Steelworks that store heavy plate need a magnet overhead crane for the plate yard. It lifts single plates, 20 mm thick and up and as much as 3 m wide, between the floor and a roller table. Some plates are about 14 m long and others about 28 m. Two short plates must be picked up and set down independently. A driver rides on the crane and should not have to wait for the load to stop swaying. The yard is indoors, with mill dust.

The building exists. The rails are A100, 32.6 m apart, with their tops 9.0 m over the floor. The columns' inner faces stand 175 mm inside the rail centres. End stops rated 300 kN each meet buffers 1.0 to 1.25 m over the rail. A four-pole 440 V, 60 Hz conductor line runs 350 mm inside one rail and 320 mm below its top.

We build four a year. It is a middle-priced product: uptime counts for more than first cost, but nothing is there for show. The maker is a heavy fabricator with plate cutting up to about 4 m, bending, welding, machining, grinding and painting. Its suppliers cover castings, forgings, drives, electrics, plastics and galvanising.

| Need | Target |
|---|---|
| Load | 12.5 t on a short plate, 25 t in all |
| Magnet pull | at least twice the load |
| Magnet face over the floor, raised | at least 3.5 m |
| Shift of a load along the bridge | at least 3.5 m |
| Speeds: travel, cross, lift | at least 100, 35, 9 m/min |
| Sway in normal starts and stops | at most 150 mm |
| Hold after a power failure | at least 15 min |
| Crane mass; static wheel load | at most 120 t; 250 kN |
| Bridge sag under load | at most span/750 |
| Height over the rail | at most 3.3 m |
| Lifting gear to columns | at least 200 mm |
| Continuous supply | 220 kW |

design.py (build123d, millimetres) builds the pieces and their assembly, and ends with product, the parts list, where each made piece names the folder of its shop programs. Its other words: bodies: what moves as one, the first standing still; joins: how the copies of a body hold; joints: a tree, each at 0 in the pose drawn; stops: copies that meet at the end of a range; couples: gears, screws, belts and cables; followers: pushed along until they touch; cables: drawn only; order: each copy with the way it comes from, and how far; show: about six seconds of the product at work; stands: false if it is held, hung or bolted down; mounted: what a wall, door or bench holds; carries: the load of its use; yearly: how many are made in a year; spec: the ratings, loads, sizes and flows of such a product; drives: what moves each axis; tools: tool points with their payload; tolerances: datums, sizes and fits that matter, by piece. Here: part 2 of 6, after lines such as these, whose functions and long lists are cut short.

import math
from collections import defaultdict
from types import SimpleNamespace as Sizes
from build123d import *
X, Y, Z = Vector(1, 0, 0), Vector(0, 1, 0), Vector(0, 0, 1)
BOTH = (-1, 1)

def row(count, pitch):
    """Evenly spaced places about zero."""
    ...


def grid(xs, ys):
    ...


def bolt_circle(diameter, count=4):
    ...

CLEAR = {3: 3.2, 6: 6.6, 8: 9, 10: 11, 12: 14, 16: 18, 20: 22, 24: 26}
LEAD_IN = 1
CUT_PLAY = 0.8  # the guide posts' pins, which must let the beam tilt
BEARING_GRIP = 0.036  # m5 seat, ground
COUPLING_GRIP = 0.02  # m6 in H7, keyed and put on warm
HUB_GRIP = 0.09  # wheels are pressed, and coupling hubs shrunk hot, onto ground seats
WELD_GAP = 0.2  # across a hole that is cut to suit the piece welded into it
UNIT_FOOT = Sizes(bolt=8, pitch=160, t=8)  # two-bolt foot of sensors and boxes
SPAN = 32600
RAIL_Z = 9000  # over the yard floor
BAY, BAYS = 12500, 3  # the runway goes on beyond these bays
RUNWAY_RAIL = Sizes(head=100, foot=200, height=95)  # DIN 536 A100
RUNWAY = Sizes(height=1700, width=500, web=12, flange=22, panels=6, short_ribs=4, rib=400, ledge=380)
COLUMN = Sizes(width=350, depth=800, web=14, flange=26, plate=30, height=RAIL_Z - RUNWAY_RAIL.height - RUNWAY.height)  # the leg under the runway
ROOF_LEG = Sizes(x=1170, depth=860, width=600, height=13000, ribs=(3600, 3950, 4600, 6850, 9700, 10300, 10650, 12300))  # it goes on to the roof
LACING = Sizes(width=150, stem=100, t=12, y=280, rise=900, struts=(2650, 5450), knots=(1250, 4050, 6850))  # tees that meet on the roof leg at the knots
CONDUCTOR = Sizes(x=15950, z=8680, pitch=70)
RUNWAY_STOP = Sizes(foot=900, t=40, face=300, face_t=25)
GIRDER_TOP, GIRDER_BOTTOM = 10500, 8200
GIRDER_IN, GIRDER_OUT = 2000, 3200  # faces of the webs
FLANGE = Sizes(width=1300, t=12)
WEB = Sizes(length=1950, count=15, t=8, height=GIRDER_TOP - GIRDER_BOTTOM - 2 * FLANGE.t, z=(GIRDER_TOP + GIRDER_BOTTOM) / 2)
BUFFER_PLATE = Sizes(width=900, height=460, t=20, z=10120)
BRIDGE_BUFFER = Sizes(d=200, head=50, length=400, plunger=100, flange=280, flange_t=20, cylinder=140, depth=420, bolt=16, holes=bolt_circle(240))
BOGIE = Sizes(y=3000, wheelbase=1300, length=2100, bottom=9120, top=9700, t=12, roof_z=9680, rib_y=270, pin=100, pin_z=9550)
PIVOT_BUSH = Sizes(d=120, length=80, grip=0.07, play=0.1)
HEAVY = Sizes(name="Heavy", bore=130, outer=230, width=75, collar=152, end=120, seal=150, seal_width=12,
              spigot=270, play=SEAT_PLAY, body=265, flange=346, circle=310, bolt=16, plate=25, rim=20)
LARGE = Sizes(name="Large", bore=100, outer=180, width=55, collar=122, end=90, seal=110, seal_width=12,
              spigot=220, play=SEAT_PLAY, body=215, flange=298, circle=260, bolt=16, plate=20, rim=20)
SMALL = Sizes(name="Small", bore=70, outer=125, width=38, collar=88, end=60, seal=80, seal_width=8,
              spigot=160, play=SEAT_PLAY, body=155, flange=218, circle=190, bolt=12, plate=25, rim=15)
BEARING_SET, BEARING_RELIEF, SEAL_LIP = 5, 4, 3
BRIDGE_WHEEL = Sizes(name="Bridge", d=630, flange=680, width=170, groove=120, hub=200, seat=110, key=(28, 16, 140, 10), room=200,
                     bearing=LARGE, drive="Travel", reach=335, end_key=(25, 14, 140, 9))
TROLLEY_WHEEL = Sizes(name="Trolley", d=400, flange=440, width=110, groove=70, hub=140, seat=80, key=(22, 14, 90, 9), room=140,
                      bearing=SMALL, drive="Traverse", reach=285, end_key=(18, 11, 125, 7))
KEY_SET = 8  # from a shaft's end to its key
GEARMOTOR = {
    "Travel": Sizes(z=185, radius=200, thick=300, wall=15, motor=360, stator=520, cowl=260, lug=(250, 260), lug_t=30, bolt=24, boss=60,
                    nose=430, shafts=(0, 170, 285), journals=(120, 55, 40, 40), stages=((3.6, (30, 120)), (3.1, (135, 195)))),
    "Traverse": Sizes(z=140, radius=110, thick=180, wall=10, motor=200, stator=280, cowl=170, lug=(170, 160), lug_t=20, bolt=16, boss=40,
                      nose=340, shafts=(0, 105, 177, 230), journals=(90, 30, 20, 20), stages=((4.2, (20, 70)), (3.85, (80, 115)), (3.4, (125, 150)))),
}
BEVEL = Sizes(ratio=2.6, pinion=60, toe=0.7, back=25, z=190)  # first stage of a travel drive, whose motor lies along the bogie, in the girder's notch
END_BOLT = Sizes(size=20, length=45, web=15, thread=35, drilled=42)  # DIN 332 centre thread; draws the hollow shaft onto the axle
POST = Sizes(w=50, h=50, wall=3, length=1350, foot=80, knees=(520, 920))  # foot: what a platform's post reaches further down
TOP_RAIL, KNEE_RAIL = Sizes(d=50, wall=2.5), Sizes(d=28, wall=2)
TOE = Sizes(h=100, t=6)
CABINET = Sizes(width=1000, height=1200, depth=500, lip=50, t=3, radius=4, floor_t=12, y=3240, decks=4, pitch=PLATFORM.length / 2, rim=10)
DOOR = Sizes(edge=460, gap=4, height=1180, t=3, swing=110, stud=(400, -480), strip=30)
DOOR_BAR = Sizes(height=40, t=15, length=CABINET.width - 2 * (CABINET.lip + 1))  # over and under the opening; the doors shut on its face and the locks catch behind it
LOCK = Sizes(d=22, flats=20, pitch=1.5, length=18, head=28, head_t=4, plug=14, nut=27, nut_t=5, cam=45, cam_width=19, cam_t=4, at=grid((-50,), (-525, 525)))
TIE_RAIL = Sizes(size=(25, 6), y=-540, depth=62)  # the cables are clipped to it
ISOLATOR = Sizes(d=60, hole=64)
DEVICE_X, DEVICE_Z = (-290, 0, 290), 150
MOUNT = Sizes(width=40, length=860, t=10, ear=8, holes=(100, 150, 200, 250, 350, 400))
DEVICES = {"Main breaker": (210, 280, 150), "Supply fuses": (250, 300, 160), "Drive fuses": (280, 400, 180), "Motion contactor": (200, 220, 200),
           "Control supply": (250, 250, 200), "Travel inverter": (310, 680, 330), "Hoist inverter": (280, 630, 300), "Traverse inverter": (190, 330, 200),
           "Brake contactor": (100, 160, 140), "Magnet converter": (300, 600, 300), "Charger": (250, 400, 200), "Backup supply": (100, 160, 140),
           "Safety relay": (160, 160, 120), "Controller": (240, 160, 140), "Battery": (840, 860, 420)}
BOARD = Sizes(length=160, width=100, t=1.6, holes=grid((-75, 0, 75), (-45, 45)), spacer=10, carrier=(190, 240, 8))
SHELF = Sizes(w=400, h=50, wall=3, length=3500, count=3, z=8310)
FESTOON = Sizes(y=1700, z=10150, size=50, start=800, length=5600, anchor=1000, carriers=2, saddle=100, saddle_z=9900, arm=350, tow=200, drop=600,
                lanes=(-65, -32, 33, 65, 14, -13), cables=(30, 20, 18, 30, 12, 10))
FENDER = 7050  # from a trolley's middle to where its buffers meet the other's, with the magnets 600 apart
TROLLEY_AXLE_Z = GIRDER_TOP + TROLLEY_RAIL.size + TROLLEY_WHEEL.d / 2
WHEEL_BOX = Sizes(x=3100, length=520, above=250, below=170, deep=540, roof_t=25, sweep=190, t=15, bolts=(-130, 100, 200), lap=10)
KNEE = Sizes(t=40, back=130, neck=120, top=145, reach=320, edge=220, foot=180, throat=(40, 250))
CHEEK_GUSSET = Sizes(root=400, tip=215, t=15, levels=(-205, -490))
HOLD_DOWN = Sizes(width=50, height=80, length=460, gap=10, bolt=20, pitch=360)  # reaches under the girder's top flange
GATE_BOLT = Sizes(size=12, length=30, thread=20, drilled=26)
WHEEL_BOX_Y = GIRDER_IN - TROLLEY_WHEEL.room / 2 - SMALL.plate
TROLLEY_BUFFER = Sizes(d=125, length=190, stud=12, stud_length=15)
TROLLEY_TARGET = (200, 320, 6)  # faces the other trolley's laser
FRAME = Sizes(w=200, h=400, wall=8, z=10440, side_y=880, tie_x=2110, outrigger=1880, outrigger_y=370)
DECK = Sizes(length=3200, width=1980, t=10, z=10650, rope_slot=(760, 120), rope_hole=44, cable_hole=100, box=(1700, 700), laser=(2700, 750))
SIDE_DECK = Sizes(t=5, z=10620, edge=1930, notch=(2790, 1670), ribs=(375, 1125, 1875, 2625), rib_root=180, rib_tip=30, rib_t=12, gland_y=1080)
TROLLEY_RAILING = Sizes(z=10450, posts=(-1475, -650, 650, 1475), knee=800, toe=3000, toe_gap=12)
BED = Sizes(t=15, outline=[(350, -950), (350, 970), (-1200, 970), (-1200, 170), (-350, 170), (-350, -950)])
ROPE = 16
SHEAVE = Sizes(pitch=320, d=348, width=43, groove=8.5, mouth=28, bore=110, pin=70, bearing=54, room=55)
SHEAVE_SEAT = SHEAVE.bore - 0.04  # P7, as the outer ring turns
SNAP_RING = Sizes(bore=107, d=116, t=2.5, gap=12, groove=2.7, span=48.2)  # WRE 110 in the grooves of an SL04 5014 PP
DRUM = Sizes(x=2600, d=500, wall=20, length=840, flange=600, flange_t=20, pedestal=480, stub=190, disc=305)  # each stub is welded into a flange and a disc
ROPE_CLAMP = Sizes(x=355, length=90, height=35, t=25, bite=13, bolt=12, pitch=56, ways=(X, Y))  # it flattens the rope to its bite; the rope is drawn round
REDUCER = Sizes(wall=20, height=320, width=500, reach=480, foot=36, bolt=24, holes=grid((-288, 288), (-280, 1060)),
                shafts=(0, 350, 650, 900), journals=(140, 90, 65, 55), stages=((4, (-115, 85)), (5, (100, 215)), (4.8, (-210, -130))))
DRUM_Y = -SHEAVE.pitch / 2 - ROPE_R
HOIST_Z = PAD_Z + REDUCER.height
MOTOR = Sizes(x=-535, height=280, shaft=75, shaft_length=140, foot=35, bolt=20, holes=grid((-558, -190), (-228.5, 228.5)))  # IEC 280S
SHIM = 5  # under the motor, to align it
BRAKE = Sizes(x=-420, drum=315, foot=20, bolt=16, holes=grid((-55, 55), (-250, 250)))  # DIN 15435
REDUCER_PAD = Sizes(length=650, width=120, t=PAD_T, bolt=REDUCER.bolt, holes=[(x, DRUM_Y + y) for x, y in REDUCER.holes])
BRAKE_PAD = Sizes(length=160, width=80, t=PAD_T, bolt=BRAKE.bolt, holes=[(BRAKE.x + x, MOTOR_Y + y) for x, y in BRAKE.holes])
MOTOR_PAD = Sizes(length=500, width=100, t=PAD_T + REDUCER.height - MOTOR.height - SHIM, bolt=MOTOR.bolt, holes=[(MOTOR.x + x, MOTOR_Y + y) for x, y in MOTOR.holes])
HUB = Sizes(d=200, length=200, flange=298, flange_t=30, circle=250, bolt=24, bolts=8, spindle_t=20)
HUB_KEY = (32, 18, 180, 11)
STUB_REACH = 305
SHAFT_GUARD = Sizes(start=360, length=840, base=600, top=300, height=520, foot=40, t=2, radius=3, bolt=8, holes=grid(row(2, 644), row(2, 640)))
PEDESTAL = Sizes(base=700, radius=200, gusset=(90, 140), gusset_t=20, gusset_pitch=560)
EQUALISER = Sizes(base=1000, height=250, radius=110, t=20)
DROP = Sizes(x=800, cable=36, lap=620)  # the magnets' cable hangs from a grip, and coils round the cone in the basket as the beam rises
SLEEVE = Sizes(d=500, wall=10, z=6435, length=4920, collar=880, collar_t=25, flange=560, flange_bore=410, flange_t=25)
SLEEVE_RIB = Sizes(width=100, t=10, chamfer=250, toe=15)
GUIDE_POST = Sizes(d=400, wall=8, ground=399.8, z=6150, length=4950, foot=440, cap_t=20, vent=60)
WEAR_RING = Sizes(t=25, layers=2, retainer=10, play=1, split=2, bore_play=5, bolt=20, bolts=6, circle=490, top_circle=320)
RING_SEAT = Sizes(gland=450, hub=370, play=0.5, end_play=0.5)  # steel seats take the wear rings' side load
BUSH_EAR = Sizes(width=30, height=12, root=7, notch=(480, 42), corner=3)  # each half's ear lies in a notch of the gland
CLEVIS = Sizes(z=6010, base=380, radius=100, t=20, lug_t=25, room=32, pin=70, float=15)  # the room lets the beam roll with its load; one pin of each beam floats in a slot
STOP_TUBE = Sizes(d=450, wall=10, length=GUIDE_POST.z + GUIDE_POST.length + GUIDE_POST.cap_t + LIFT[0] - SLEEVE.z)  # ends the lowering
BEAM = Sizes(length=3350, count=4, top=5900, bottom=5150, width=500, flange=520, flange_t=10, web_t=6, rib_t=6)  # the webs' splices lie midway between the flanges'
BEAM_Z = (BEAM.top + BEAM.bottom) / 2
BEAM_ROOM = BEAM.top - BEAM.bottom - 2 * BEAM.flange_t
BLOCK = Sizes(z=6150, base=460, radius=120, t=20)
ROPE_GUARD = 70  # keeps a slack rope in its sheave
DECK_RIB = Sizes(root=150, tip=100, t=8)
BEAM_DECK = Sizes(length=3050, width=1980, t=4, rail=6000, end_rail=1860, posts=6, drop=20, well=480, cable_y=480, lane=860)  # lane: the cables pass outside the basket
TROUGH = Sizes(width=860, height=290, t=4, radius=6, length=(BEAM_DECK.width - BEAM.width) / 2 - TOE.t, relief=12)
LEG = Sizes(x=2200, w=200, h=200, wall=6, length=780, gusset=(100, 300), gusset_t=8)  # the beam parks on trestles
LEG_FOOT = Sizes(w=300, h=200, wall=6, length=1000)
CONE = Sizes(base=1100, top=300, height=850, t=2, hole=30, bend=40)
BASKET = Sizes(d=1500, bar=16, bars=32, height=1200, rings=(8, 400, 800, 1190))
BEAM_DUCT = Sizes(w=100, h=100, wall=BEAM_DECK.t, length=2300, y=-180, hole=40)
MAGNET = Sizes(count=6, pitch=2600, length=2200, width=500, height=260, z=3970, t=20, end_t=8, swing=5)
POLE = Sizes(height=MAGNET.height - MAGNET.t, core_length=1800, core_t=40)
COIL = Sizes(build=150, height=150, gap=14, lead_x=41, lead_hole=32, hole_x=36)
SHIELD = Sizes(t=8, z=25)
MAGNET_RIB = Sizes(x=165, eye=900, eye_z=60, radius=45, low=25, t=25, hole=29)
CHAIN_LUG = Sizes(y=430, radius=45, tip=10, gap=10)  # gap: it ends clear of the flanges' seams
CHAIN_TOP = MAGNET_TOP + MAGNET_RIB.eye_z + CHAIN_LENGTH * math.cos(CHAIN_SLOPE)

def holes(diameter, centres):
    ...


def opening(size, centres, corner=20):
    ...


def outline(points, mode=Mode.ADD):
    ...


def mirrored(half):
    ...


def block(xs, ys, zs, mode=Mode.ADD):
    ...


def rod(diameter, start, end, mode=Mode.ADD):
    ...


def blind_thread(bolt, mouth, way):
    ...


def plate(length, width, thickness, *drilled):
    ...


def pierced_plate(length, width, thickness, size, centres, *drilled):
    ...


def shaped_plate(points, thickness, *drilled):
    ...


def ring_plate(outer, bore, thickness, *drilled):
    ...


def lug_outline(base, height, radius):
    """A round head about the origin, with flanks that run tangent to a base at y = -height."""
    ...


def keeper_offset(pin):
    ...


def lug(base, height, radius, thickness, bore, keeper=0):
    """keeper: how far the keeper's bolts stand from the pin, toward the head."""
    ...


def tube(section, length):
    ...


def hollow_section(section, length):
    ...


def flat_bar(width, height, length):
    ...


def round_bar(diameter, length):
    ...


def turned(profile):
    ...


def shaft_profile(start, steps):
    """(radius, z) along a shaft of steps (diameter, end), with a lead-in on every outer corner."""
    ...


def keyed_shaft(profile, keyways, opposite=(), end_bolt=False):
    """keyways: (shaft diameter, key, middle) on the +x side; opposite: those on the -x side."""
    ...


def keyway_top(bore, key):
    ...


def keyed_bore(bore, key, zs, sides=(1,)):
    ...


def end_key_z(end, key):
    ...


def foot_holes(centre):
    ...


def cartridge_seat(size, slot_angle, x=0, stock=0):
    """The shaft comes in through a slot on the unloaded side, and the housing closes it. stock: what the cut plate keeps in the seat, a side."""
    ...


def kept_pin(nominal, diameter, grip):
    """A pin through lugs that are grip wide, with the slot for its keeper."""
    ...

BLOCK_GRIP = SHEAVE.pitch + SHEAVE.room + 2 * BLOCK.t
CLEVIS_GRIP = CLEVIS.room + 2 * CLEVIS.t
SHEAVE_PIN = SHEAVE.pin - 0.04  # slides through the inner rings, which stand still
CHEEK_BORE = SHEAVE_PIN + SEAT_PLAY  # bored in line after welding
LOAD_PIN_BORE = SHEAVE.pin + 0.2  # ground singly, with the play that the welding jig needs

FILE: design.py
def make_cabinet_roof():
    return plate(CABINET.width + 2 * CABINET.rim, CABINET.depth + 2 * CABINET.rim, CABINET.t)


def make_door_bar():
    return flat_bar(DOOR_BAR.height, DOOR_BAR.t, DOOR_BAR.length)


def make_mounting_bar():
    return plate(MOUNT.width, MOUNT.length, MOUNT.t, (8, [(0, side * y) for side in BOTH for y in MOUNT.holes]))


def make_tie_rail():
    return flat_bar(*TIE_RAIL.size, CABINET.width - 2 * CABINET.t)


def mounting_holes(name):
    """The pair of a mounting bar's holes that a unit is bolted to, from the front."""
    inside = {"Relay board": MOUNT.holes[0], "Battery": MOUNT.holes[1]}
    reach = inside.get(name) or next(y for y in MOUNT.holes if y >= DEVICES[name][1] / 2 + 15)
    return grid((0,), row(2, 2 * reach))


def lock_section(play=0):
    with BuildSketch() as sketch:
        Circle((LOCK.d + play) / 2)
        Rectangle(2 * LOCK.d, LOCK.flats + play, mode=Mode.INTERSECT)
    return sketch.sketch


def door(side, locks=(), *drilled):
    """A half door, drawn about the cabinet's middle."""
    middle, lock_hole = side * (DOOR.edge + DOOR.gap / 2) / 2, lock_section(0.4)
    with BuildPart() as part:
        with BuildSketch():
            with Locations((middle, 0)):
                RectangleRounded(DOOR.edge - DOOR.gap / 2, DOOR.height, 4)
            opening((300, 10), [(middle, 380 + y) for y in row(10, 24)], 3)  # air outlet
            for at in locks:
                with Locations(at):
                    add(lock_hole, mode=Mode.SUBTRACT)
            for diameter, centres in drilled:
                holes(diameter, centres)
        extrude(amount=DOOR.t / 2, both=True)
    return part.part


def make_cabinet_door():
    return door(1)


def make_locking_door():
    return door(-1, LOCK.at)


def make_breaker_door():
    return door(-1, LOCK.at, (ISOLATOR.hole, [(DEVICE_X[0], DEVICE_Z)]))


def make_door_strip():
    """On the locking door; it laps the other door and holds it shut."""
    return plate(DOOR.strip, DOOR.height, DOOR.t)


def make_relay_board():
    with BuildPart() as part:
        with BuildSketch():
            Rectangle(BOARD.length, BOARD.width)
            holes(CLEAR[3], BOARD.holes)
        extrude(amount=BOARD.t)
    return part.part


def make_board_carrier():
    return plate(*BOARD.carrier, (CLEAR[8], mounting_holes("Relay board")), (3, BOARD.holes))


def make_cable_shelf():
    with BuildPart() as part:
        with BuildSketch():
            half = SHELF.w / 2
            outline(mirrored([(half, 0), (half, SHELF.h), (half - SHELF.wall, SHELF.h), (half - SHELF.wall, SHELF.wall)]))
        extrude(amount=SHELF.length)
    return part.part


def make_tapped_pad():
    return plate(240, 120, FLANGE.t, (UNIT_FOOT.bolt, foot_holes((0, 0))))


def make_festoon_arm():
    return hollow_section(POST, FESTOON.arm)


FESTOON_CABLE_Z = FESTOON.saddle_z + FESTOON.saddle + 15
FESTOON_HOLES = (190, 40)


def festoon_level(diameter):
    return FESTOON.saddle_z + FESTOON.saddle + diameter / 2 + 1


def make_festoon_anchor():
    reach = GIRDER_IN - FESTOON.y
    with BuildPart() as part:
        with BuildSketch():
            outline([(-130, -50), (reach, -120), (reach, 50), (-130, 50)])
            opening(FESTOON_HOLES, [(0, 0)], 15)
        extrude(amount=WEB.t / 2, both=True)
    return part.part


def make_tow_arm():
    """Hangs from the trolley beside the festoon track and pulls the cables along."""
    top = FRAME.z - FRAME.h / 2 - FESTOON_CABLE_Z
    with BuildPart() as part:
        with BuildSketch():
            outline(mirrored([(130, -50), (130, 50), (80, top)]))
            opening(FESTOON_HOLES, [(0, 0)], 15)
        extrude(amount=DECK.t / 2, both=True)
    return part.part


# Trolleys

def make_trolley_cross_beam():
    return hollow_section(FRAME, 2 * WHEEL_BOX_Y)


def make_trolley_side_beam():
    return hollow_section(FRAME, 2 * WHEEL_BOX.x - FRAME.w)


def make_trolley_tie():
    return hollow_section(FRAME, 2 * FRAME.side_y - FRAME.w)


def make_outrigger():
    return hollow_section(FRAME, FRAME.outrigger)


def make_outrigger_strut():
    """In line with an outrigger, from the cross beam to the tie, which take the sway guide's moment between them."""
    return hollow_section(FRAME, WHEEL_BOX.x - FRAME.tie_x - FRAME.w)


LONG_OUTRIGGER = FENDER - TROLLEY_BUFFER.length - WHEEL_BOX.t - WHEEL_BOX.x - FRAME.w / 2


def make_long_outrigger():
    return hollow_section(FRAME, LONG_OUTRIGGER)


def make_buffer_pad():
    return plate(FRAME.w, FRAME.h, WHEEL_BOX.t, (TROLLEY_BUFFER.stud, [(0, 0)]))


def make_trolley_target():
    return plate(*TROLLEY_TARGET)


HOLD_DOWN_Y = GIRDER_TOP - FLANGE.t - HOLD_DOWN.gap - HOLD_DOWN.height / 2 - TROLLEY_AXLE_Z
HOLD_DOWN_HOLES = grid(row(2, HOLD_DOWN.pitch), (HOLD_DOWN_Y,))


def wheel_cheek(below, stock, *drilled):
    """The cheeks are welded on a mandrel, and their seats then ground in line."""
    half = WHEEL_BOX.length / 2
    with BuildPart() as part:
        with BuildSketch():
            outline(mirrored([(half, -below), (half, WHEEL_BOX.above)]))
            cartridge_seat(SMALL, 180, stock=stock)
            for diameter, centres in drilled:
                holes(diameter, centres)
        extrude(amount=SMALL.plate / 2, both=True)
        for y in WHEEL_BOX.bolts:
            blind_thread(GATE_BOLT, Vector(-half, y, 0), X)
    return part.part


def make_inner_wheel_cheek(stock=0):
    return wheel_cheek(WHEEL_BOX.deep, stock, (CLEAR[HOLD_DOWN.bolt], HOLD_DOWN_HOLES))


def make_outer_wheel_cheek(stock=0):
    return wheel_cheek(WHEEL_BOX.below, stock)


def make_wheel_box_roof():
    return plate(WHEEL_BOX.length, TROLLEY_WHEEL.room, WHEEL_BOX.roof_t)


def make_rail_sweep():
    """About the axle, with x toward the trolley's middle."""
    k, b, cheek = KNEE, WHEEL_BOX, TROLLEY_WHEEL.room / 2
    return shaped_plate([(-cheek - SMALL.plate, -b.sweep), (-cheek - SMALL.plate, b.above), (k.back, b.above), (k.back, -k.neck), (k.reach, -k.top), (k.reach, -k.edge),
                         (k.foot, -b.deep), (cheek, -b.deep), (cheek, -k.throat[1]), (k.throat[0], -b.sweep)], k.t)


def make_cheek_gusset():
    width = (WHEEL_BOX.length - FRAME.w) / 2
    return shaped_plate([(0, 0), (width, 0), (width, CHEEK_GUSSET.tip), (0, CHEEK_GUSSET.root)], CHEEK_GUSSET.t)


def make_hold_down_bar():
    h = HOLD_DOWN
    with BuildPart() as part:
        add(flat_bar(h.width, h.height, h.length))
        for z in row(2, h.pitch):
            rod(h.bolt, (-h.width, 0, h.length / 2 + z), (h.width, 0, h.length / 2 + z), Mode.SUBTRACT)
    return part.part


GATE_HOLES = grid(row(2, TROLLEY_WHEEL.room + SMALL.plate), WHEEL_BOX.bolts)


def make_wheel_gate():
    """The outer sweep, which is unbolted to roll the wheel out."""
    half = TROLLEY_WHEEL.room / 2 + SMALL.plate + WHEEL_BOX.lap
    return shaped_plate(mirrored([(half, -WHEEL_BOX.sweep), (half, WHEEL_BOX.above)]), WHEEL_BOX.t, (TROLLEY_BUFFER.stud, [(0, 0)]), (CLEAR[GATE_BOLT.size], GATE_HOLES))


GUARD_X = [SHAFT_GUARD.start + (k + 0.5) * SHAFT_GUARD.length for k in range(2)]


def trolley_deck(*drilled):
    """Half of the deck, from the trolley's middle at x = 0."""
    with BuildPart() as part:
        with BuildSketch():
            Rectangle(DECK.length, DECK.width, align=(Align.MIN, Align.CENTER))
            opening(DECK.rope_slot, [(DRUM.x, -SHEAVE.pitch / 2)])
            holes(DECK.rope_hole, [(DRUM.x + x, SHEAVE.pitch / 2) for x in row(2, SHEAVE.pitch)])
            holes(SHAFT_GUARD.bolt, [(x + along, DRUM_Y + across) for x in GUARD_X for across, along in SHAFT_GUARD.holes])
            for diameter, centres in drilled:
                holes(diameter, centres)
        extrude(amount=DECK.t / 2, both=True)
    return part.part


def make_motor_deck():
    return trolley_deck()


def make_feed_deck():
    return trolley_deck((DECK.cable_hole, [(DROP.x, 0)]), (UNIT_FOOT.bolt, foot_holes((DROP.x, 0)) + foot_holes(DECK.box)))


SIDE_DECK_Y = FRAME.side_y + FRAME.w / 2


def side_deck(*glands):
    """Closes the gap between a side beam and the girder, from the trolley's middle to a cross beam."""
    s, end = SIDE_DECK, WHEEL_BOX.x - FRAME.w / 2
    with BuildPart() as part:
        with BuildSketch():
            outline([(0, SIDE_DECK_Y), (end, SIDE_DECK_Y), (end, s.notch[1]), s.notch, (s.notch[0], s.edge), (0, s.edge)])
            for at in glands:
                opening(FESTOON_HOLES, [at], 15)
        extrude(amount=s.t / 2, both=True)
    return part.part


def make_side_deck():
    return side_deck()


def make_gland_deck():
    return side_deck((DECK.box[0], SIDE_DECK.gland_y))


def make_side_deck_rib():
    reach = SIDE_DECK.edge - SIDE_DECK_Y
    return shaped_plate([(0, 0), (reach, 0), (reach, -SIDE_DECK.rib_tip), (0, -SIDE_DECK.rib_root)], SIDE_DECK.rib_t)


def make_trolley_toe_board():
    return flat_bar(TOE.t, TOE.h, TROLLEY_RAILING.toe)


GUARD_SLOPE = math.atan2(SHAFT_GUARD.height, (SHAFT_GUARD.base - SHAFT_GUARD.top) / 2)


def make_shaft_guard():
    """A hood with two feet over a gear spindle and its flanges; it lies on its top, on z = 0."""
    g = SHAFT_GUARD
    shift, tip = g.t * math.tan(GUARD_SLOPE / 2), g.base / 2 + g.foot
    outside = [(g.top / 2, 0), (g.base / 2, g.height)]
    inside = [(g.base / 2 - shift, g.height + g.t), (g.top / 2 - shift, g.t)]
    with BuildPart() as part:
        with BuildSketch(Plane.XZ) as sketch:
            outline(mirrored([*outside, (tip, g.height), (tip, g.height + g.t), *inside]))
            for (x, z), radius in zip(outside + inside, (g.radius + g.t, g.radius) * 2):
                fillet([sketch.vertices().sort_by_distance((side * x, z, 0))[0] for side in BOTH], radius)
        extrude(amount=g.length / 2, both=True)
        with Locations(*g.holes):
            Hole(CLEAR[g.bolt] / 2)
    return part.part


def make_hoist_bed():
    return shaped_plate(BED.outline, BED.t)


def pad_places(pad):
    """A machine stands on two pads, which lie along x and take two of its bolts each."""
    (left, near), (right, far) = min(pad.holes), max(pad.holes)
    return grid(((left + right) / 2,), (near, far))


def pad_holes(pad):
    return grid(row(2, max(pad.holes)[0] - min(pad.holes)[0]), (0,))


def machine_pad(pad, stock):
    """It lies on z = 0; stock: what its top keeps until the frame is welded."""
    with BuildPart() as part:
        with BuildSketch():
            Rectangle(pad.length, pad.width)
            holes(pad.bolt, pad_holes(pad))
        extrude(amount=pad.t + stock)
    return part.part


def make_reducer_pad(stock=0):
    return machine_pad(REDUCER_PAD, stock)


def make_brake_pad(stock=0):
    return machine_pad(BRAKE_PAD, stock)


def make_motor_pad(stock=0):
    return machine_pad(MOTOR_PAD, stock)


def make_motor_shim():
    return plate(MOTOR_PAD.length, MOTOR_PAD.width, SHIM, (CLEAR[MOTOR.bolt], pad_holes(MOTOR_PAD)))


def make_drum_pedestal(stock=0):
    """The seats of all four are ground in line once the frame is welded."""
    with BuildPart() as part:
        with BuildSketch():
            lug_outline(PEDESTAL.base, HOIST_Z - DECK.z, PEDESTAL.radius)
            cartridge_seat(HEAVY, 90, stock=stock)
        extrude(amount=HEAVY.plate / 2, both=True)
    return part.part


def make_pedestal_gusset():
    reach, height = PEDESTAL.gusset
    return shaped_plate([(0, 0), (reach, 0), (reach, 20), (20, height), (0, height)], PEDESTAL.gusset_t)


CLAMP_HOLES = [side * ROPE_CLAMP.x + z for side in BOTH for z in row(2, ROPE_CLAMP.pitch)]


def make_drum_barrel():
    with BuildPart() as part:
        add(tube(DRUM, DRUM.length))
        for way, z in grid(ROPE_CLAMP.ways, CLAMP_HOLES):
            level = Z * (DRUM.length / 2 + z)
            rod(ROPE_CLAMP.bolt, level + way * DRUM.d / 4, level + way * DRUM.d, Mode.SUBTRACT)
    return part.part


def make_drum_flange():
    return ring_plate(DRUM.flange, HEAVY.collar + WELD_GAP, DRUM.flange_t)


def make_drum_disc():
    return ring_plate(DRUM.d - 2 * DRUM.wall - WELD_GAP, HEAVY.collar + WELD_GAP, DRUM.flange_t)


def make_rope_clamp():
    c = ROPE_CLAMP
    with BuildPart() as part:
        with BuildSketch():
            outline(mirrored([(c.length / 2, c.height), (c.length / 2, 0), (ROPE / 2 + 2, 0), (ROPE / 2 + 2, c.bite)]))
        extrude(amount=c.t / 2, both=True)
        for x in row(2, c.pitch):
            rod(CLEAR[c.bolt], (x, 0, 0), (x, c.height, 0), Mode.SUBTRACT)
    return part.part


def stub_profile(driven):
    steps = [(HEAVY.collar, BEARING_SET), (HEAVY.bore + BEARING_GRIP, BEARING_SET + HEAVY.width)]
    return shaft_profile(-DRUM.stub, steps + [(HEAVY.end + HUB_GRIP, STUB_REACH)] * driven)


HUB_HOLES = bolt_circle(HUB.circle, HUB.bolts)
STUB_KEYWAYS = [(HEAVY.end, HUB_KEY, end_key_z(STUB_REACH, HUB_KEY))]


def make_drum_drive_stub():
    return keyed_shaft(stub_profile(True), STUB_KEYWAYS)


def make_drum_idle_stub():
    return turned(stub_profile(False))


HUB_OUTSIDE = shaft_profile(-HUB.length, [(HUB.d, -HUB.flange_t), (HUB.flange, 0)])[1:-1]
HUB_INSIDE = [(HEAVY.end / 2 + LEAD_IN, -HUB.length), (HEAVY.end / 2, 2 * LEAD_IN - HUB.length), (HEAVY.end / 2, 0)]


def make_coupling_hub():
    with BuildPart() as part:
        add(turned(HUB_OUTSIDE + HUB_INSIDE[::-1]))
        block((0, keyway_top(HEAVY.end, HUB_KEY)), row(2, HUB_KEY[0]), (-HUB.length, 0), Mode.SUBTRACT)
        with Locations(*HUB_HOLES):
            Hole(HUB.bolt / 2)
    return part.part


def make_sheave():
    half, rim, bore = SHEAVE.width / 2, SHEAVE.d / 2, SHEAVE_SEAT / 2
    centre = (SHEAVE.pitch - ROPE) / 2 + SHEAVE.groove
    with BuildPart() as part:
        with BuildSketch(Plane.XZ):
            outline([(bore, -half), (rim, -half), (rim, half), (bore + LEAD_IN, half), (bore, half - 2 * LEAD_IN)])
            holes(2 * SHEAVE.groove, [(centre, 0)])
            outline([(centre, -SHEAVE.groove), (rim, -SHEAVE.mouth / 2), (rim, SHEAVE.mouth / 2), (centre, SHEAVE.groove)], Mode.SUBTRACT)
        revolve(axis=Axis.Z)
    return part.part


def make_equaliser_cheek(stock=0):
    e = EQUALISER
    return lug(e.base, e.height, e.radius, e.t, LOAD_PIN_BORE - 2 * stock, keeper_offset(SHEAVE.pin))


# Sway guides

BUSH_HOLES, DISC_HOLES = (bolt_circle(circle, WEAR_RING.bolts) for circle in (WEAR_RING.circle, WEAR_RING.top_circle))


def make_guide_sleeve():
    return tube(SLEEVE, SLEEVE.length)


def make_stop_tube():
    return tube(STOP_TUBE, STOP_TUBE.length)


def make_sleeve_collar():
    return plate(SLEEVE.collar, SLEEVE.collar - 40, SLEEVE.collar_t, (SLEEVE.d + WELD_GAP, [(0, 0)]))


def make_sleeve_rib():
    top, rib = FRAME.z - FRAME.h / 2 - SLEEVE.collar_t - SLEEVE.z, SLEEVE_RIB
    return shaped_plate([(0, 0), (top, 0), (top, rib.width), (rib.chamfer, rib.width), (0, rib.toe)], rib.t)


def make_sleeve_flange():
    return ring_plate(SLEEVE.flange, SLEEVE.flange_bore, SLEEVE.flange_t, (WEAR_RING.bolt, BUSH_HOLES))


def make_guide_bush():
    """One half, so that it is changed with the post in place."""
    radius = (RING_SEAT.gland - RING_SEAT.play) / 2
    with BuildPart() as part:
        with BuildSketch() as sketch:
            Circle(radius)
            with Locations((0, radius)):
                Rectangle(BUSH_EAR.width, 2 * BUSH_EAR.height)
            fillet(sketch.vertices().group_by(Axis.Y)[-2], BUSH_EAR.root)
            holes(GUIDE_POST.ground + WEAR_RING.play, [(0, 0)])
        extrude(amount=WEAR_RING.t / 2, both=True)
        split(bisect_by=Plane((0, WEAR_RING.split / 2, 0), z_dir=Y))
    return part.part


def make_guide_post():
    p = GUIDE_POST
    return tube(Sizes(d=p.ground, wall=p.wall - (p.d - p.ground) / 2), p.length)


def make_post_cap():
    return ring_plate(GUIDE_POST.d - 4, GUIDE_POST.vent, GUIDE_POST.cap_t, (WEAR_RING.bolt, DISC_HOLES))


def make_post_foot():
    return ring_plate(GUIDE_POST.foot, 20, GUIDE_POST.cap_t)


SLIDE_DISC = SLEEVE.d - 2 * SLEEVE.wall - WEAR_RING.bore_play
GLAND = Sizes(t=WEAR_RING.layers * WEAR_RING.t + WEAR_RING.retainer, depth=WEAR_RING.layers * WEAR_RING.t + RING_SEAT.end_play)
DISC_RETAINER = Sizes(d=SLIDE_DISC - 10, t=WEAR_RING.t + GUIDE_POST.cap_t, hub=WEAR_RING.t + RING_SEAT.end_play)


def bush_retainer_blank():
    with BuildPart() as part:
        with BuildSketch():
            Circle(SLEEVE.flange / 2)
            holes(SLEEVE.flange_bore, [(0, 0)])
            opening(BUSH_EAR.notch, [(0, 0)], BUSH_EAR.corner)
            holes(CLEAR[WEAR_RING.bolt], BUSH_HOLES)
        extrude(amount=GLAND.t / 2, both=True)
    return part.part


def make_bush_retainer():
    """A gland round the bush; its rim is bolted to the sleeve's flange, steel on steel."""
    with BuildPart() as part:
        add(bush_retainer_blank())
        with Locations(Z * GLAND.t / 2):
            Hole(RING_SEAT.gland / 2, GLAND.depth)
    return part.part


def make_disc_retainer():
    """Its hub, toward +z, carries the slide disc and is bolted to the post's cap, steel on steel."""
    r = DISC_RETAINER
    with BuildPart() as part:
        add(ring_plate(r.d, GUIDE_POST.vent, r.t, (CLEAR[WEAR_RING.bolt], DISC_HOLES)))
        with BuildSketch(Plane.XY.offset(r.t / 2)):
            Circle(SLIDE_DISC / 2)
            Circle(RING_SEAT.hub / 2, mode=Mode.SUBTRACT)
        extrude(amount=-r.hub, mode=Mode.SUBTRACT)
    return part.part


def make_slide_disc():
    return ring_plate(SLIDE_DISC, RING_SEAT.hub + RING_SEAT.play, WEAR_RING.t)


def make_post_clevis():
    c = CLEVIS
    return lug(c.base, GUIDE_POST.z - GUIDE_POST.cap_t - c.z, c.radius, c.t, c.pin, keeper_offset(c.pin))


def make_post_lug():
    return lug(CLEVIS.base, CLEVIS.z - BEAM.top, CLEVIS.radius, CLEVIS.lug_t, CLEVIS.pin)


def make_slotted_post_lug():
    c = CLEVIS
    with BuildPart() as part:
        with BuildSketch():
            lug_outline(c.base, c.z - BEAM.top, c.radius)
            SlotCenterToCenter(2 * c.float, c.pin, mode=Mode.SUBTRACT)
        extrude(amount=c.lug_t / 2, both=True)
    return part.part


def make_post_pin():
    return kept_pin(CLEVIS.pin, CLEVIS.pin - CUT_PLAY, CLEVIS_GRIP)


# Spreader beams

def make_beam_flange():
    return plate(BEAM.length, BEAM.flange, BEAM.flange_t)


def make_beam_web():
    return plate(BEAM.length, BEAM_ROOM, BEAM.web_t)


def make_beam_end_web():
    return plate(BEAM.length / 2, BEAM_ROOM, BEAM.web_t)


def make_beam_diaphragm():
    return plate(BEAM.width - 2 * BEAM.web_t, BEAM_ROOM, BEAM.rib_t, (200, [(0, 0)]))


def make_beam_end_plate():
    return plate(BEAM.flange, BEAM.top - BEAM.bottom, BEAM.rib_t, (10, [(0, 20 - BEAM_ROOM / 2)]))


def make_chain_lug():
    """A rib on the web that widens toward the beam's lower edge, with the chain's eye at the origin."""
    c = CHAIN_LUG
    web, (bottom, top) = BEAM.width / 2 - c.y, (BEAM_Z - CHAIN_TOP + z for z in row(2, BEAM_ROOM - 2 * c.gap))

    def tangent(z, way):
        angle = math.atan2(z, web + c.tip) + way * math.acos(c.radius / math.hypot(web + c.tip, z))
        return c.radius * math.cos(angle), c.radius * math.sin(angle)

    with BuildPart() as part:
        with BuildSketch():
            outline([(web, top), (web + c.tip, top), tangent(top, -1), tangent(bottom, 1), (web + c.tip, bottom), (web, bottom)])
            Circle(c.radius)
            holes(MAGNET_RIB.hole, [(0, 0)])
        extrude(amount=MAGNET_RIB.t / 2, both=True)
    return part.part


def make_block_cheek(stock=0):
    return lug(BLOCK.base, BLOCK.z - BEAM.top, BLOCK.radius, BLOCK.t, CHEEK_BORE - 2 * stock, -keeper_offset(SHEAVE.pin))


def make_block_axle():
    return kept_pin(SHEAVE.pin, SHEAVE_PIN, BLOCK_GRIP)


def make_rope_guard():
    return plate(SHEAVE.room, ROPE_GUARD, BLOCK.t)


def make_deck_rib():
    reach, relief = (BEAM_DECK.width - BEAM.width) / 2, TROUGH.relief
    return shaped_plate([(0, -relief), (relief, -relief), (relief, 0), (reach, 0), (reach, -DECK_RIB.tip), (0, -DECK_RIB.root)], DECK_RIB.t)


def make_beam_deck():
    d = BEAM_DECK
    return pierced_plate(d.length, d.width, d.t, (d.well, BEAM.width), [(DRUM.x - d.length / 2, 0)], (BEAM_DUCT.hole, [((MAGNET.pitch - d.length) / 2, d.lane)]))


def make_deck_trough():
    """Carries the platform from the beam's web at y = 0; its sides are relieved for the top flange."""
    t = TROUGH
    with BuildPart() as part:
        with BuildSketch(Plane.XZ):
            with Locations((0, t.height)):
                RectangleRounded(t.width, 2 * t.height, t.radius + t.t)
                RectangleRounded(t.width - 2 * t.t, 2 * (t.height - t.t), t.radius, mode=Mode.SUBTRACT)
                Rectangle(t.width, t.height, align=(Align.CENTER, Align.MIN), mode=Mode.SUBTRACT)
        extrude(amount=-t.length)
        block(row(2, t.width), (0, t.relief), (t.height - t.relief, t.height), Mode.SUBTRACT)
    return part.part


def make_trough_end():
    return plate(TROUGH.width, TROUGH.height, TOE.t, (10, [(0, 15 - TROUGH.height / 2)]))


def make_beam_top_rail():
    return tube(TOP_RAIL, BEAM_DECK.rail)


def make_beam_knee_rail():
    return tube(KNEE_RAIL, BEAM_DECK.rail)


def make_beam_toe_board():
    return flat_bar(TOE.t, TOE.h, BEAM_DECK.rail)


def make_cross_top_rail():
    return tube(TOP_RAIL, BEAM_DECK.end_rail)


def make_cross_knee_rail():
    return tube(KNEE_RAIL, BEAM_DECK.end_rail)


def make_parking_leg():
    return hollow_section(LEG, LEG.length)


def make_parking_skid():
    return hollow_section(LEG_FOOT, LEG_FOOT.length)


def make_leg_gusset():
    reach, drop = LEG.gusset
    return shaped_plate([(0, 0), (reach, 0), (reach, -20), (20, -drop), (0, -drop)], LEG.gusset_t)


CONE_SLOPE = math.atan2((CONE.base - CONE.top) / 2, CONE.height)
CONE_NORMAL = Vector(math.cos(CONE_SLOPE), 0, -math.sin(CONE_SLOPE))


def make_cable_cone():
    """Spun from its small end at z = 0; it lays the cable out in rings."""
    c = CONE
    knee = c.top / 2 + c.t * math.tan(math.pi / 4 - CONE_SLOPE / 2)
    rim = (c.base / 2 + c.t * CONE_NORMAL.X, c.height + c.t * CONE_NORMAL.Z)
    with BuildPart() as part:
        with BuildSketch(Plane.XZ) as sketch:
            outline([(c.hole / 2, 0), (c.top / 2, 0), (c.base / 2, c.height), rim, (knee, -c.t), (c.hole / 2, -c.t)])
            fillet(sketch.vertices().sort_by_distance((c.top / 2, 0, 0))[0], c.bend)
            fillet(sketch.vertices().sort_by_distance((knee, -c.t, 0))[0], c.bend + c.t)
        revolve(axis=Axis.Z)
    return part.part


def make_basket_bar():
    return round_bar(BASKET.bar, BASKET.height)


def make_basket_hoop():
    """Half of a ring."""
    with BuildPart() as part:
        with BuildSketch(Plane.XZ):
            with Locations((BASKET.d / 2, 0)):
                Circle(BASKET.bar / 2)
        revolve(axis=Axis.Z, revolution_arc=180)
    return part.part


DUCT_OUTLET = 1.5 * MAGNET.pitch - BEAM_DECK.length


def make_beam_duct():
    with BuildPart() as part:
        add(hollow_section(BEAM_DUCT, BEAM_DUCT.length))
        rod(BEAM_DUCT.hole, (0, 0, DUCT_OUTLET), (BEAM_DUCT.w, 0, DUCT_OUTLET), Mode.SUBTRACT)
    return part.part


# Magnets

def make_magnet_yoke():
    taps = [(y, x) for x, y in foot_holes((0, BEAM_DECK.cable_y))]
    return plate(MAGNET.length, MAGNET.width, MAGNET.t, (UNIT_FOOT.bolt, taps), (COIL.lead_hole, [(BEAM_DECK.cable_y, COIL.hole_x)]))


def make_outer_pole():
    return plate(MAGNET.length, POLE.height, MAGNET.t)


def make_centre_pole():
    return plate(POLE.core_length, POLE.height, POLE.core_t)


def make_magnet_end():
    return plate(MAGNET.width - 2 * MAGNET.t, POLE.height, MAGNET.end_t)


def make_coil_shield():
    with BuildPart() as part:
        with BuildSketch():
            Rectangle(MAGNET.length - 2 * MAGNET.end_t - WELD_GAP, MAGNET.width - 2 * MAGNET.t - WELD_GAP)
            Rectangle(POLE.core_length + WELD_GAP, POLE.core_t + WELD_GAP, mode=Mode.SUBTRACT)
        extrude(amount=SHIELD.t / 2, both=True)
    return part.part


def make_magnet_rib():
    r = MAGNET_RIB
    with BuildPart() as part:
        with BuildSketch():
            outline(mirrored([(r.eye + r.radius, 0), (r.eye + r.radius, r.eye_z), (r.eye - r.radius, r.eye_z), (r.eye - 3 * r.radius, r.low)]))
            with Locations(*grid(row(2, 2 * r.eye), (r.eye_z,))):
                Circle(r.radius)
                Circle(r.hole / 2, mode=Mode.SUBTRACT)
        extrude(amount=r.t / 2, both=True)
    return part.part


# Bought: the building's steel

def h_section(width, height, web, flange):
    Rectangle(width, height)
    with Locations(*grid(row(2, width + web), (0,))):
        Rectangle(width, height - 2 * flange, mode=Mode.SUBTRACT)

def lacing_bars(width):
    """Struts and diagonals from the crane leg's web to the roof leg's flange."""
    reach = ROOF_LEG.x - ROOF_LEG.depth / 2
    diagonals = [(z + way * LACING.rise, z) for z, way in grid(LACING.knots, BOTH) if z + way * LACING.rise < COLUMN.height]
    for start, end in diagonals + [(z, z) for z in LACING.struts]:
        half = width / 2 * math.hypot(reach, end - start) / reach
        outline([(0, start - half), (reach, end - half), (reach, end + half), (0, start + half)])


def make_runway_column():
    """A stepped, laced column: the crane leg stands on the origin, the roof leg toward +x."""
    c, leg = COLUMN, ROOF_LEG
    inner, outer = (leg.x + x for x in row(2, leg.depth))
    with BuildPart() as part:
        with BuildSketch():
            h_section(c.width, c.depth, c.web, c.flange)
        extrude(amount=c.height)
        with BuildSketch(Plane((leg.x, 0, 0), x_dir=Y, z_dir=Z)):
            h_section(leg.width, leg.depth, c.web, c.flange)
        extrude(amount=leg.height)
        for z in (*leg.ribs, leg.height):
            block((inner, outer), row(2, leg.width), (z - c.web, z))
        for side, (width, depth) in grid(BOTH, ((LACING.width, LACING.t), (LACING.t, LACING.stem))):
            with BuildSketch(Plane.XZ.offset(side * LACING.y)):
                lacing_bars(width)
            extrude(amount=-side * depth)
        block((-c.width, outer + c.width / 2), row(2, c.depth + c.width), (0, c.plate))
        block((-RUNWAY.width / 2, inner), row(2, c.depth), (c.height - c.plate, c.height))
    return part.part


def make_runway_girder():
    """A plate girder with full ribs, and short ones between its top flange and a ledge."""
    r, ribs = RUNWAY, RUNWAY.panels * RUNWAY.short_ribs
    top, ledge = r.height / 2 - r.flange, r.height / 2 - r.ledge
    with BuildPart() as part:
        with BuildSketch(Plane.XZ):
            h_section(r.width, r.height, r.web, r.flange)
            with Locations((0, ledge - r.web / 2)):
                Rectangle(r.rib, r.web)
        extrude(amount=BAY / 2, both=True)
        with Locations(*grid((0,), row(r.panels - 1, BAY / r.panels) + row(2, BAY - r.web))):
            Box(r.rib, r.web, 2 * top)
        with Locations(*[(0, y, (top + ledge) / 2) for y in row(ribs - 1, BAY / ribs)]):
            Box(r.rib, r.web, top - ledge)
    return part.part


def make_runway_rail():
    r = RUNWAY_RAIL
    with BuildPart() as part:
        with BuildSketch(Plane.XZ):
            outline(mirrored([(r.head / 2 - 6, 0), (r.head / 2, -6), (r.head / 2, -35), (30, -45), (30, -72), (r.foot / 2, -83), (r.foot / 2, -r.height)]))
        extrude(amount=BAY / 2, both=True)
    return part.part


def make_runway_stop():
    s, top = RUNWAY_STOP, BUFFER_PLATE.z - RAIL_Z + 150
    with BuildPart() as part:
        with BuildSketch(Plane.XZ):
            outline([(0, 0), (s.foot, 0), (100, top), (0, top)])
        extrude(amount=s.t / 2, both=True)
        block((0, s.face_t), row(2, s.face), (0, top))
    return part.part


def make_conductor_line():
    """Three phases and earth on brackets from the runway's web; the contact faces lie on x = 0."""
    web = SPAN / 2 - RUNWAY.web / 2 - CONDUCTOR.x
    with BuildPart() as part:
        for z in row(4, CONDUCTOR.pitch):
            block((0, 28), row(2, BAY), (z - 12, z + 12))
        for y in row(4, 7 * BAY / (RUNWAY.panels * RUNWAY.short_ribs)):  # between the short ribs
            block((28, 60), (y - 20, y + 20), (-140, 140))
            block((60, web), (y - 5, y + 5), (-40, 40))
            block((web - 8, web), (y - 100, y + 100), (-140, 140))
    return part.part


# Bought: wheels, bearings, keys, seals, buffers

def crane_wheel(w):
    """Forged and rim-hardened; larger than the lathe swings, so it comes from a wheel forge."""
    half, tread = w.width / 2, w.d / 2
    side = [(w.hub / 2, half), (w.hub / 2 + 15, half / 3), (tread - 60, half / 3), (tread - 45, half), (w.flange / 2, half), (w.flange / 2, w.groove / 2 + 4), (tread, w.groove / 2)]
    with BuildPart() as part:
        add(turned([(0, half), *side, *((r, -z) for r, z in side[::-1]), (0, -half)]))
        keyed_bore(w.seat, w.key, (-half, half))
    return part.part


def make_bridge_wheel():
    return crane_wheel(BRIDGE_WHEEL)


def make_trolley_wheel():
    return crane_wheel(TROLLEY_WHEEL)


def bearing_ring(bore, outer, width, inner, narrow=0):
    """The rollers are drawn as one with the inner ring."""
    race = (bore + outer) / 4 + (0 if inner else 0.05)
    seat, edge = (bore if inner else outer) / 2, width / 4 - (0 if inner else 0.05)
    side = [(seat, narrow), (race, narrow), (race, edge), (race + 4, edge)]
    return turned(side + [(r, width - z) for r, z in side[::-1]])


def make_heavy_inner_ring():
    return bearing_ring(HEAVY.bore, HEAVY.outer, HEAVY.width, True)


def make_heavy_outer_ring():
    return bearing_ring(HEAVY.bore, HEAVY.outer, HEAVY.width, False)


def make_large_inner_ring():
    return bearing_ring(LARGE.bore, LARGE.outer, LARGE.width, True)


def make_large_outer_ring():
    return bearing_ring(LARGE.bore, LARGE.outer, LARGE.width, False)


def make_small_inner_ring():
    return bearing_ring(SMALL.bore, SMALL.outer, SMALL.width, True)


def make_small_outer_ring():
    return bearing_ring(SMALL.bore, SMALL.outer, SMALL.width, False)


def make_sheave_inner_ring():
    return bearing_ring(SHEAVE.pin, SHEAVE.bore, SHEAVE.bearing, True)


def make_sheave_outer_ring():
    with BuildPart() as part:
        add(bearing_ring(SHEAVE.pin, SHEAVE.bore, SHEAVE.bearing, False, 0.5))
        with BuildSketch(Plane.XZ):
            with Locations(*[(SHEAVE.bore / 2, SHEAVE.bearing / 2 + z) for z in row(2, SNAP_RING.span - SNAP_RING.groove)]):
                Rectangle(SHEAVE.bore - SNAP_RING.bore, SNAP_RING.groove)
        revolve(axis=Axis.Z, mode=Mode.SUBTRACT)
    return part.part


def make_snap_ring():
    with BuildPart() as part:
        add(ring_plate(SNAP_RING.d, SNAP_RING.bore, SNAP_RING.t))
        block((0, SNAP_RING.d), row(2, SNAP_RING.gap), row(2, SNAP_RING.t), Mode.SUBTRACT)
    return part.part


def lip_seal(size):
    shaft, seat, width = size.end / 2 - 0.3, size.seal / 2, size.seal_width
    return turned([(seat, 0), (seat, width), (shaft + 1, width), (shaft, width / 2), (shaft, 2), (shaft + 3, 2), (shaft + 3, width - 2), (seat - 2, width - 2), (seat - 2, 0)])


def make_heavy_seal():
    return lip_seal(HEAVY)


def make_large_seal():
    return lip_seal(LARGE)


def make_small_seal():
    return lip_seal(SMALL)


def parallel_key(key):
    with BuildPart() as part:
        with BuildSketch():
            SlotOverall(key[2], key[0])
        extrude(amount=key[1])
    return part.part


def make_key_32():
    return parallel_key(HUB_KEY)


def make_key_28():
    return parallel_key(BRIDGE_WHEEL.key)


def make_key_25():
    return parallel_key(BRIDGE_WHEEL.end_key)


def make_key_22():
    return parallel_key(TROLLEY_WHEEL.key)


def make_key_18():
    return parallel_key(TROLLEY_WHEEL.end_key)


def make_bridge_buffer():
    """Its flange lies on z = 0 and its cylinder inside the carriage; the plunger is drawn run out, as one with them"""
    b = BRIDGE_BUFFER
    with BuildPart() as part:
        add(turned(shaft_profile(-b.depth, [(b.cylinder, 0), (b.flange, b.flange_t), (b.cylinder, 2 * b.flange_t), (b.plunger, b.length - b.head), (b.d, b.length)])))
        with Locations(*b.holes):
            Hole(CLEAR[b.bolt] / 2)
    return part.part


def make_trolley_buffer():
    b, r = TROLLEY_BUFFER, TROLLEY_BUFFER.d / 2
    return turned([(0, -b.stud_length), (b.stud / 2, -b.stud_length), (b.stud / 2, 0), (r, 0), (r, 0.8 * b.length), (0.7 * r, b.length), (0, b.length)])


def make_pivot_bush():
    b = PIVOT_BUSH
    bore = (BOGIE.pin + b.play) / 2
    return turned(shaft_profile(0, [(b.d + b.grip, b.length)])[1:-1] + [(bore, b.length), (bore, 0)])


# Bought: drives

def gear_blanks(train, shaft, way=1):
    """The wheel and the pinion of one of a gearbox's shafts, as pitch cylinders."""
    for stage, (ratio, (start, end)) in enumerate(train.stages):
        pinion = 2 * (train.shafts[stage + 1] - train.shafts[stage]) / (1 + ratio)
        if shaft in (stage, stage + 1):
            rod(pinion * (ratio if shaft == stage else 1) - 0.4, (0, 0, way * start), (0, 0, way * end))


def lay_shaft(train, shaft, start, end):
    with BuildPart() as part:
        rod(train.journals[shaft], (0, 0, start + 0.1), (0, 0, end - 0.1))
        gear_blanks(train, shaft)
    return part.part


def gear_case(g, nose_corner, motor_bore):
    """Case with torque lugs and the lay shafts' bearing covers; motor_bore: both ends of the hole for the motor's shaft."""
    with BuildPart() as part:
        with BuildSketch() as walls:
            with Locations(((g.nose - g.radius) / 2, 0)):
                Rectangle(g.nose + g.radius, 2 * g.radius)
            fillet(walls.vertices().group_by(Axis.X)[0], 0.7 * g.radius)
            fillet(walls.vertices().group_by(Axis.X)[-1], nose_corner)
        extrude(amount=g.thick)
        with BuildSketch():
            with Locations((g.lug[0], 0)):
                SlotCenterToCenter(2 * g.lug[1], 1.5 * g.boss, rotation=90)
            holes(CLEAR[g.bolt], grid(g.lug[:1], row(2, 2 * g.lug[1])))
        extrude(amount=g.lug_t)
        with BuildSketch(Plane.XY.offset(g.wall)):
            offset(walls.sketch_local, -g.wall, mode=Mode.ADD)
        extrude(amount=g.thick - 2 * g.wall, mode=Mode.SUBTRACT)
        blind = (g.wall / 3, g.thick - g.wall / 3)
        for x, journal, (start, end) in zip(g.shafts, g.journals, ((0, g.thick), blind, blind)):
            rod(journal + 0.2, (x, 0, start), (x, 0, end), Mode.SUBTRACT)
        rod(g.journals[-1] + 0.2, *motor_bore, Mode.SUBTRACT)
    return part.part


def hollow_shaft(wheel):
    g = GEARMOTOR[wheel.drive]
    floor = wheel.reach - g.z
    with BuildPart() as part:
        rod(g.journals[0], (0, 0, 0), (0, 0, g.thick))
        gear_blanks(g, 0)
        keyed_bore(wheel.bearing.end, wheel.end_key, (0, floor), BOTH)
        rod(CLEAR[END_BOLT.size], (0, 0, 0), (0, 0, g.thick), Mode.SUBTRACT)
        rod(wheel.bearing.end, (0, 0, floor + END_BOLT.web), (0, 0, g.thick), Mode.SUBTRACT)
    return part.part


def gearbox_shaft(g, shaft):
    return lay_shaft(g, shaft, g.wall / 3, g.thick - g.wall / 3)


END_SHIELD, BRAKE_DISC = 30, 12
TERMINALS = 60  # from a motor's flange to its terminal box


def flange_motor(g):
    """Finned stator between its end shields, terminal box, and the cowl over brake, fan and encoder; its flange lies on z = 0."""
    r, back = g.motor / 2, g.stator
    with BuildPart() as part:
        with BuildSketch():
            Circle(0.85 * r)
            with PolarLocations(0.88 * r, 24):
                Rectangle(0.2 * r, 0.05 * r)
        extrude(amount=g.stator)
        rod(g.motor, (0, 0, 0), (0, 0, END_SHIELD))
        rod(g.motor, (0, 0, back), (0, 0, back + g.cowl))
        block((0.8 * r, 1.5 * r), (-r / 2, r / 2), (TERMINALS, TERMINALS + r))
        rod(g.motor - 6, (0, 0, back + 3), (0, 0, back + g.cowl - 3), Mode.SUBTRACT)
        rod(r + 1, (0, 0, END_SHIELD), (0, 0, back - END_SHIELD), Mode.SUBTRACT)
        rod(g.journals[-1] + 0.2, (0, 0, 0), (0, 0, back + 3), Mode.SUBTRACT)
        with BuildSketch(Plane.XY.offset(back + g.cowl)):
            with PolarLocations(0.65 * r, 16):
                Rectangle(0.4 * r, 8)
        extrude(amount=-3, mode=Mode.SUBTRACT)
    return part.part


def motor_rotor(g, reach):
    """Cage, brake disc and fan on a shaft that reaches so far into the gear case."""
    back, shaft = g.stator, g.journals[-1]
    with BuildPart() as part:
        rod(shaft, (0, 0, -reach), (0, 0, back + 0.8 * g.cowl))
        rod(g.motor / 2, (0, 0, END_SHIELD + 0.5), (0, 0, back - END_SHIELD - 0.5))
        rod(0.6 * g.motor, (0, 0, back + 3.2), (0, 0, back + 2.8 + BRAKE_DISC))
        with BuildSketch(Plane.XY.offset(back + 0.5 * g.cowl)):
            with PolarLocations(0, 3):
                Rectangle(0.85 * g.motor, 4)
        extrude(amount=0.15 * g.cowl)
    return part.part


def motor_brake(g):
    """Coil body with its springs and armature, on a collar round the disc."""
    shield, r, bore = g.stator + 3, 0.36 * g.motor, g.journals[-1] / 2 + 5
    return turned([(r, shield), (r, shield + 0.4 * g.cowl), (bore, shield + 0.4 * g.cowl), (bore, shield + BRAKE_DISC), (r - 8, shield + BRAKE_DISC), (r - 8, shield)])


def motor_encoder(g):
    end, bore = g.stator + g.cowl - 3, g.journals[-1] / 2 + 0.1
    return turned([(bore, end), (bore + 30, end), (bore + 30, end - 0.28 * g.cowl), (bore, end - 0.28 * g.cowl)])


def make_travel_gear_case():
    g = GEARMOTOR["Travel"]
    return gear_case(g, g.radius - g.motor / 2, [(x, 0, BEVEL.z) for x in (g.nose - g.wall, g.nose)])


def make_travel_hollow_shaft():
    return hollow_shaft(BRIDGE_WHEEL)


def make_travel_slow_shaft():
    return gearbox_shaft(GEARMOTOR["Travel"], 1)


BEVEL_RADII = (BEVEL.pinion / 2, BEVEL.ratio * BEVEL.pinion / 2)


def make_travel_fast_shaft():
    """With the bevel wheel, as its pitch cone."""
    (pinion, wheel), apex = BEVEL_RADII, BEVEL.z + 0.4
    toe, heel = apex + BEVEL.toe * pinion, apex + pinion
    with BuildPart() as part:
        add(gearbox_shaft(GEARMOTOR["Travel"], 2))
        add(turned([(0, toe), (BEVEL.toe * wheel, toe), (wheel, heel), (wheel, heel + BEVEL.back), (0, heel + BEVEL.back)]))
    return part.part


def make_travel_motor():
    return flange_motor(GEARMOTOR["Travel"])


def make_travel_rotor():
    """With the bevel pinion, as its pitch cone."""
    g, (pinion, wheel) = GEARMOTOR["Travel"], BEVEL_RADII
    apex = g.shafts[-1] - g.nose
    toe, heel = apex + BEVEL.toe * wheel, apex + wheel
    with BuildPart() as part:
        add(motor_rotor(g, -heel))
        add(turned([(0, toe), (BEVEL.toe * pinion, toe), (pinion, heel), (0, heel)]))
    return part.part


def make_travel_brake():
    return motor_brake(GEARMOTOR["Travel"])


def make_travel_encoder():
    return motor_encoder(GEARMOTOR["Travel"])


def make_traverse_gear_case():
    g = GEARMOTOR["Traverse"]
    return gear_case(g, 0.7 * g.radius, [(g.shafts[-1], 0, z) for z in (g.wall, g.thick)])


def make_traverse_hollow_shaft():
    return hollow_shaft(TROLLEY_WHEEL)


def make_traverse_slow_shaft():
    return gearbox_shaft(GEARMOTOR["Traverse"], 1)


def make_traverse_fast_shaft():
    return gearbox_shaft(GEARMOTOR["Traverse"], 2)


def make_traverse_motor():
    return flange_motor(GEARMOTOR["Traverse"])


def make_traverse_rotor():
    g = GEARMOTOR["Traverse"]
    with BuildPart() as part:
        add(motor_rotor(g, g.thick - g.stages[-1][1][0]))
        with Locations((0, 0, -g.thick)):
            gear_blanks(g, 3)
    return part.part


def make_traverse_brake():
    return motor_brake(GEARMOTOR["Traverse"])


def make_traverse_encoder():
    return motor_encoder(GEARMOTOR["Traverse"])


def make_reducer_slow_shaft():
    return lay_shaft(REDUCER, 1, *row(2, REDUCER.width))


def make_reducer_fast_shaft():
    return lay_shaft(REDUCER, 2, *row(2, REDUCER.width))


def make_hoist_reducer():
    """Split case about the output axis, with bearing covers, inspection lid, breather and the geared limit switch."""
    r, half = REDUCER, REDUCER.width / 2
    with BuildPart() as part:
        with BuildSketch(Plane.YZ) as sketch:
            outline([(-340, -r.height), (1110, -r.height), (1110, 200), (300, 340), (-340, 340)])
            fillet(sketch.vertices().group_by(Axis.Y)[-1], 150)
        extrude(amount=half, both=True)
        block((-325, 325), (-340, 1110), (-r.height, r.foot - r.height))
        block((-half - 8, half + 8), (-380, 1150), (-20, 20))
        for y, cover in zip(r.shafts, (300, 220, 170, 150)):
            rod(cover, (-half - 22, y, 0), (half + 22, y, 0))
        block((-150, 150), (-150, 250), (340, 352))
        rod(40, (0, 50, 352), (0, 50, 410))
        block((half + 22, half + 180), (r.shafts[1] - 60, r.shafts[1] + 60), (-60, 60))
        with BuildSketch(Plane.YZ):
            offset(sketch.sketch_local, -r.wall, mode=Mode.ADD)
        extrude(amount=half - r.wall, both=True, mode=Mode.SUBTRACT)
        for y, journal, (left, right) in zip(r.shafts, r.journals, ((22, 22), (0, 0), (0, 0), (22, 0))):
            rod(journal + 0.2, (-half - left, y, 0), (half + right, y, 0), Mode.SUBTRACT)
        for x, y in r.holes:
            rod(CLEAR[r.bolt], (x, y, -r.height), (x, y, r.foot - r.height), Mode.SUBTRACT)
    return part.part


def make_reducer_output_shaft():
    shoulder = REDUCER.reach - HUB.length
    with BuildPart() as part:
        add(turned(shaft_profile(-REDUCER.reach, [(HEAVY.end + HUB_GRIP, -shoulder), (REDUCER.journals[0], shoulder), (HEAVY.end + HUB_GRIP, REDUCER.reach)])))
        for side in BOTH:
            block((0, keyway_top(HEAVY.end, HUB_KEY) - 0.4), row(2, HUB_KEY[0]), (side * (shoulder + KEY_SET), side * (REDUCER.reach - KEY_SET)))
        gear_blanks(REDUCER, 0)
    return part.part


INPUT_KEY, MOTOR_KEY = (16, 10, 90, 6), (20, 12, 120, 7.5)
INPUT_END = -MOTOR.x - MOTOR.shaft_length - 10


def make_reducer_input_shaft():
    with BuildPart() as part:
        rod(REDUCER.journals[-1], (0, 0, 0.1 - REDUCER.width / 2), (0, 0, INPUT_END))
        block((0, keyway_top(REDUCER.journals[-1], INPUT_KEY) - 0.4), row(2, INPUT_KEY[0]), (INPUT_END - INPUT_KEY[2], INPUT_END))
        gear_blanks(REDUCER, 3, way=-1)
    return part.part


def make_brake_coupling():
    with BuildPart() as part:
        add(turned(shaft_profile(280, [(110, 320), (200, -BRAKE.x - 59), (BRAKE.drum, -BRAKE.x + 59), (140, -MOTOR.x)])))
        keyed_bore(REDUCER.journals[-1] - COUPLING_GRIP, INPUT_KEY, (280, INPUT_END))
        keyed_bore(MOTOR.shaft - COUPLING_GRIP, MOTOR_KEY, (-MOTOR.x - MOTOR.shaft_length, -MOTOR.x))
    return part.part
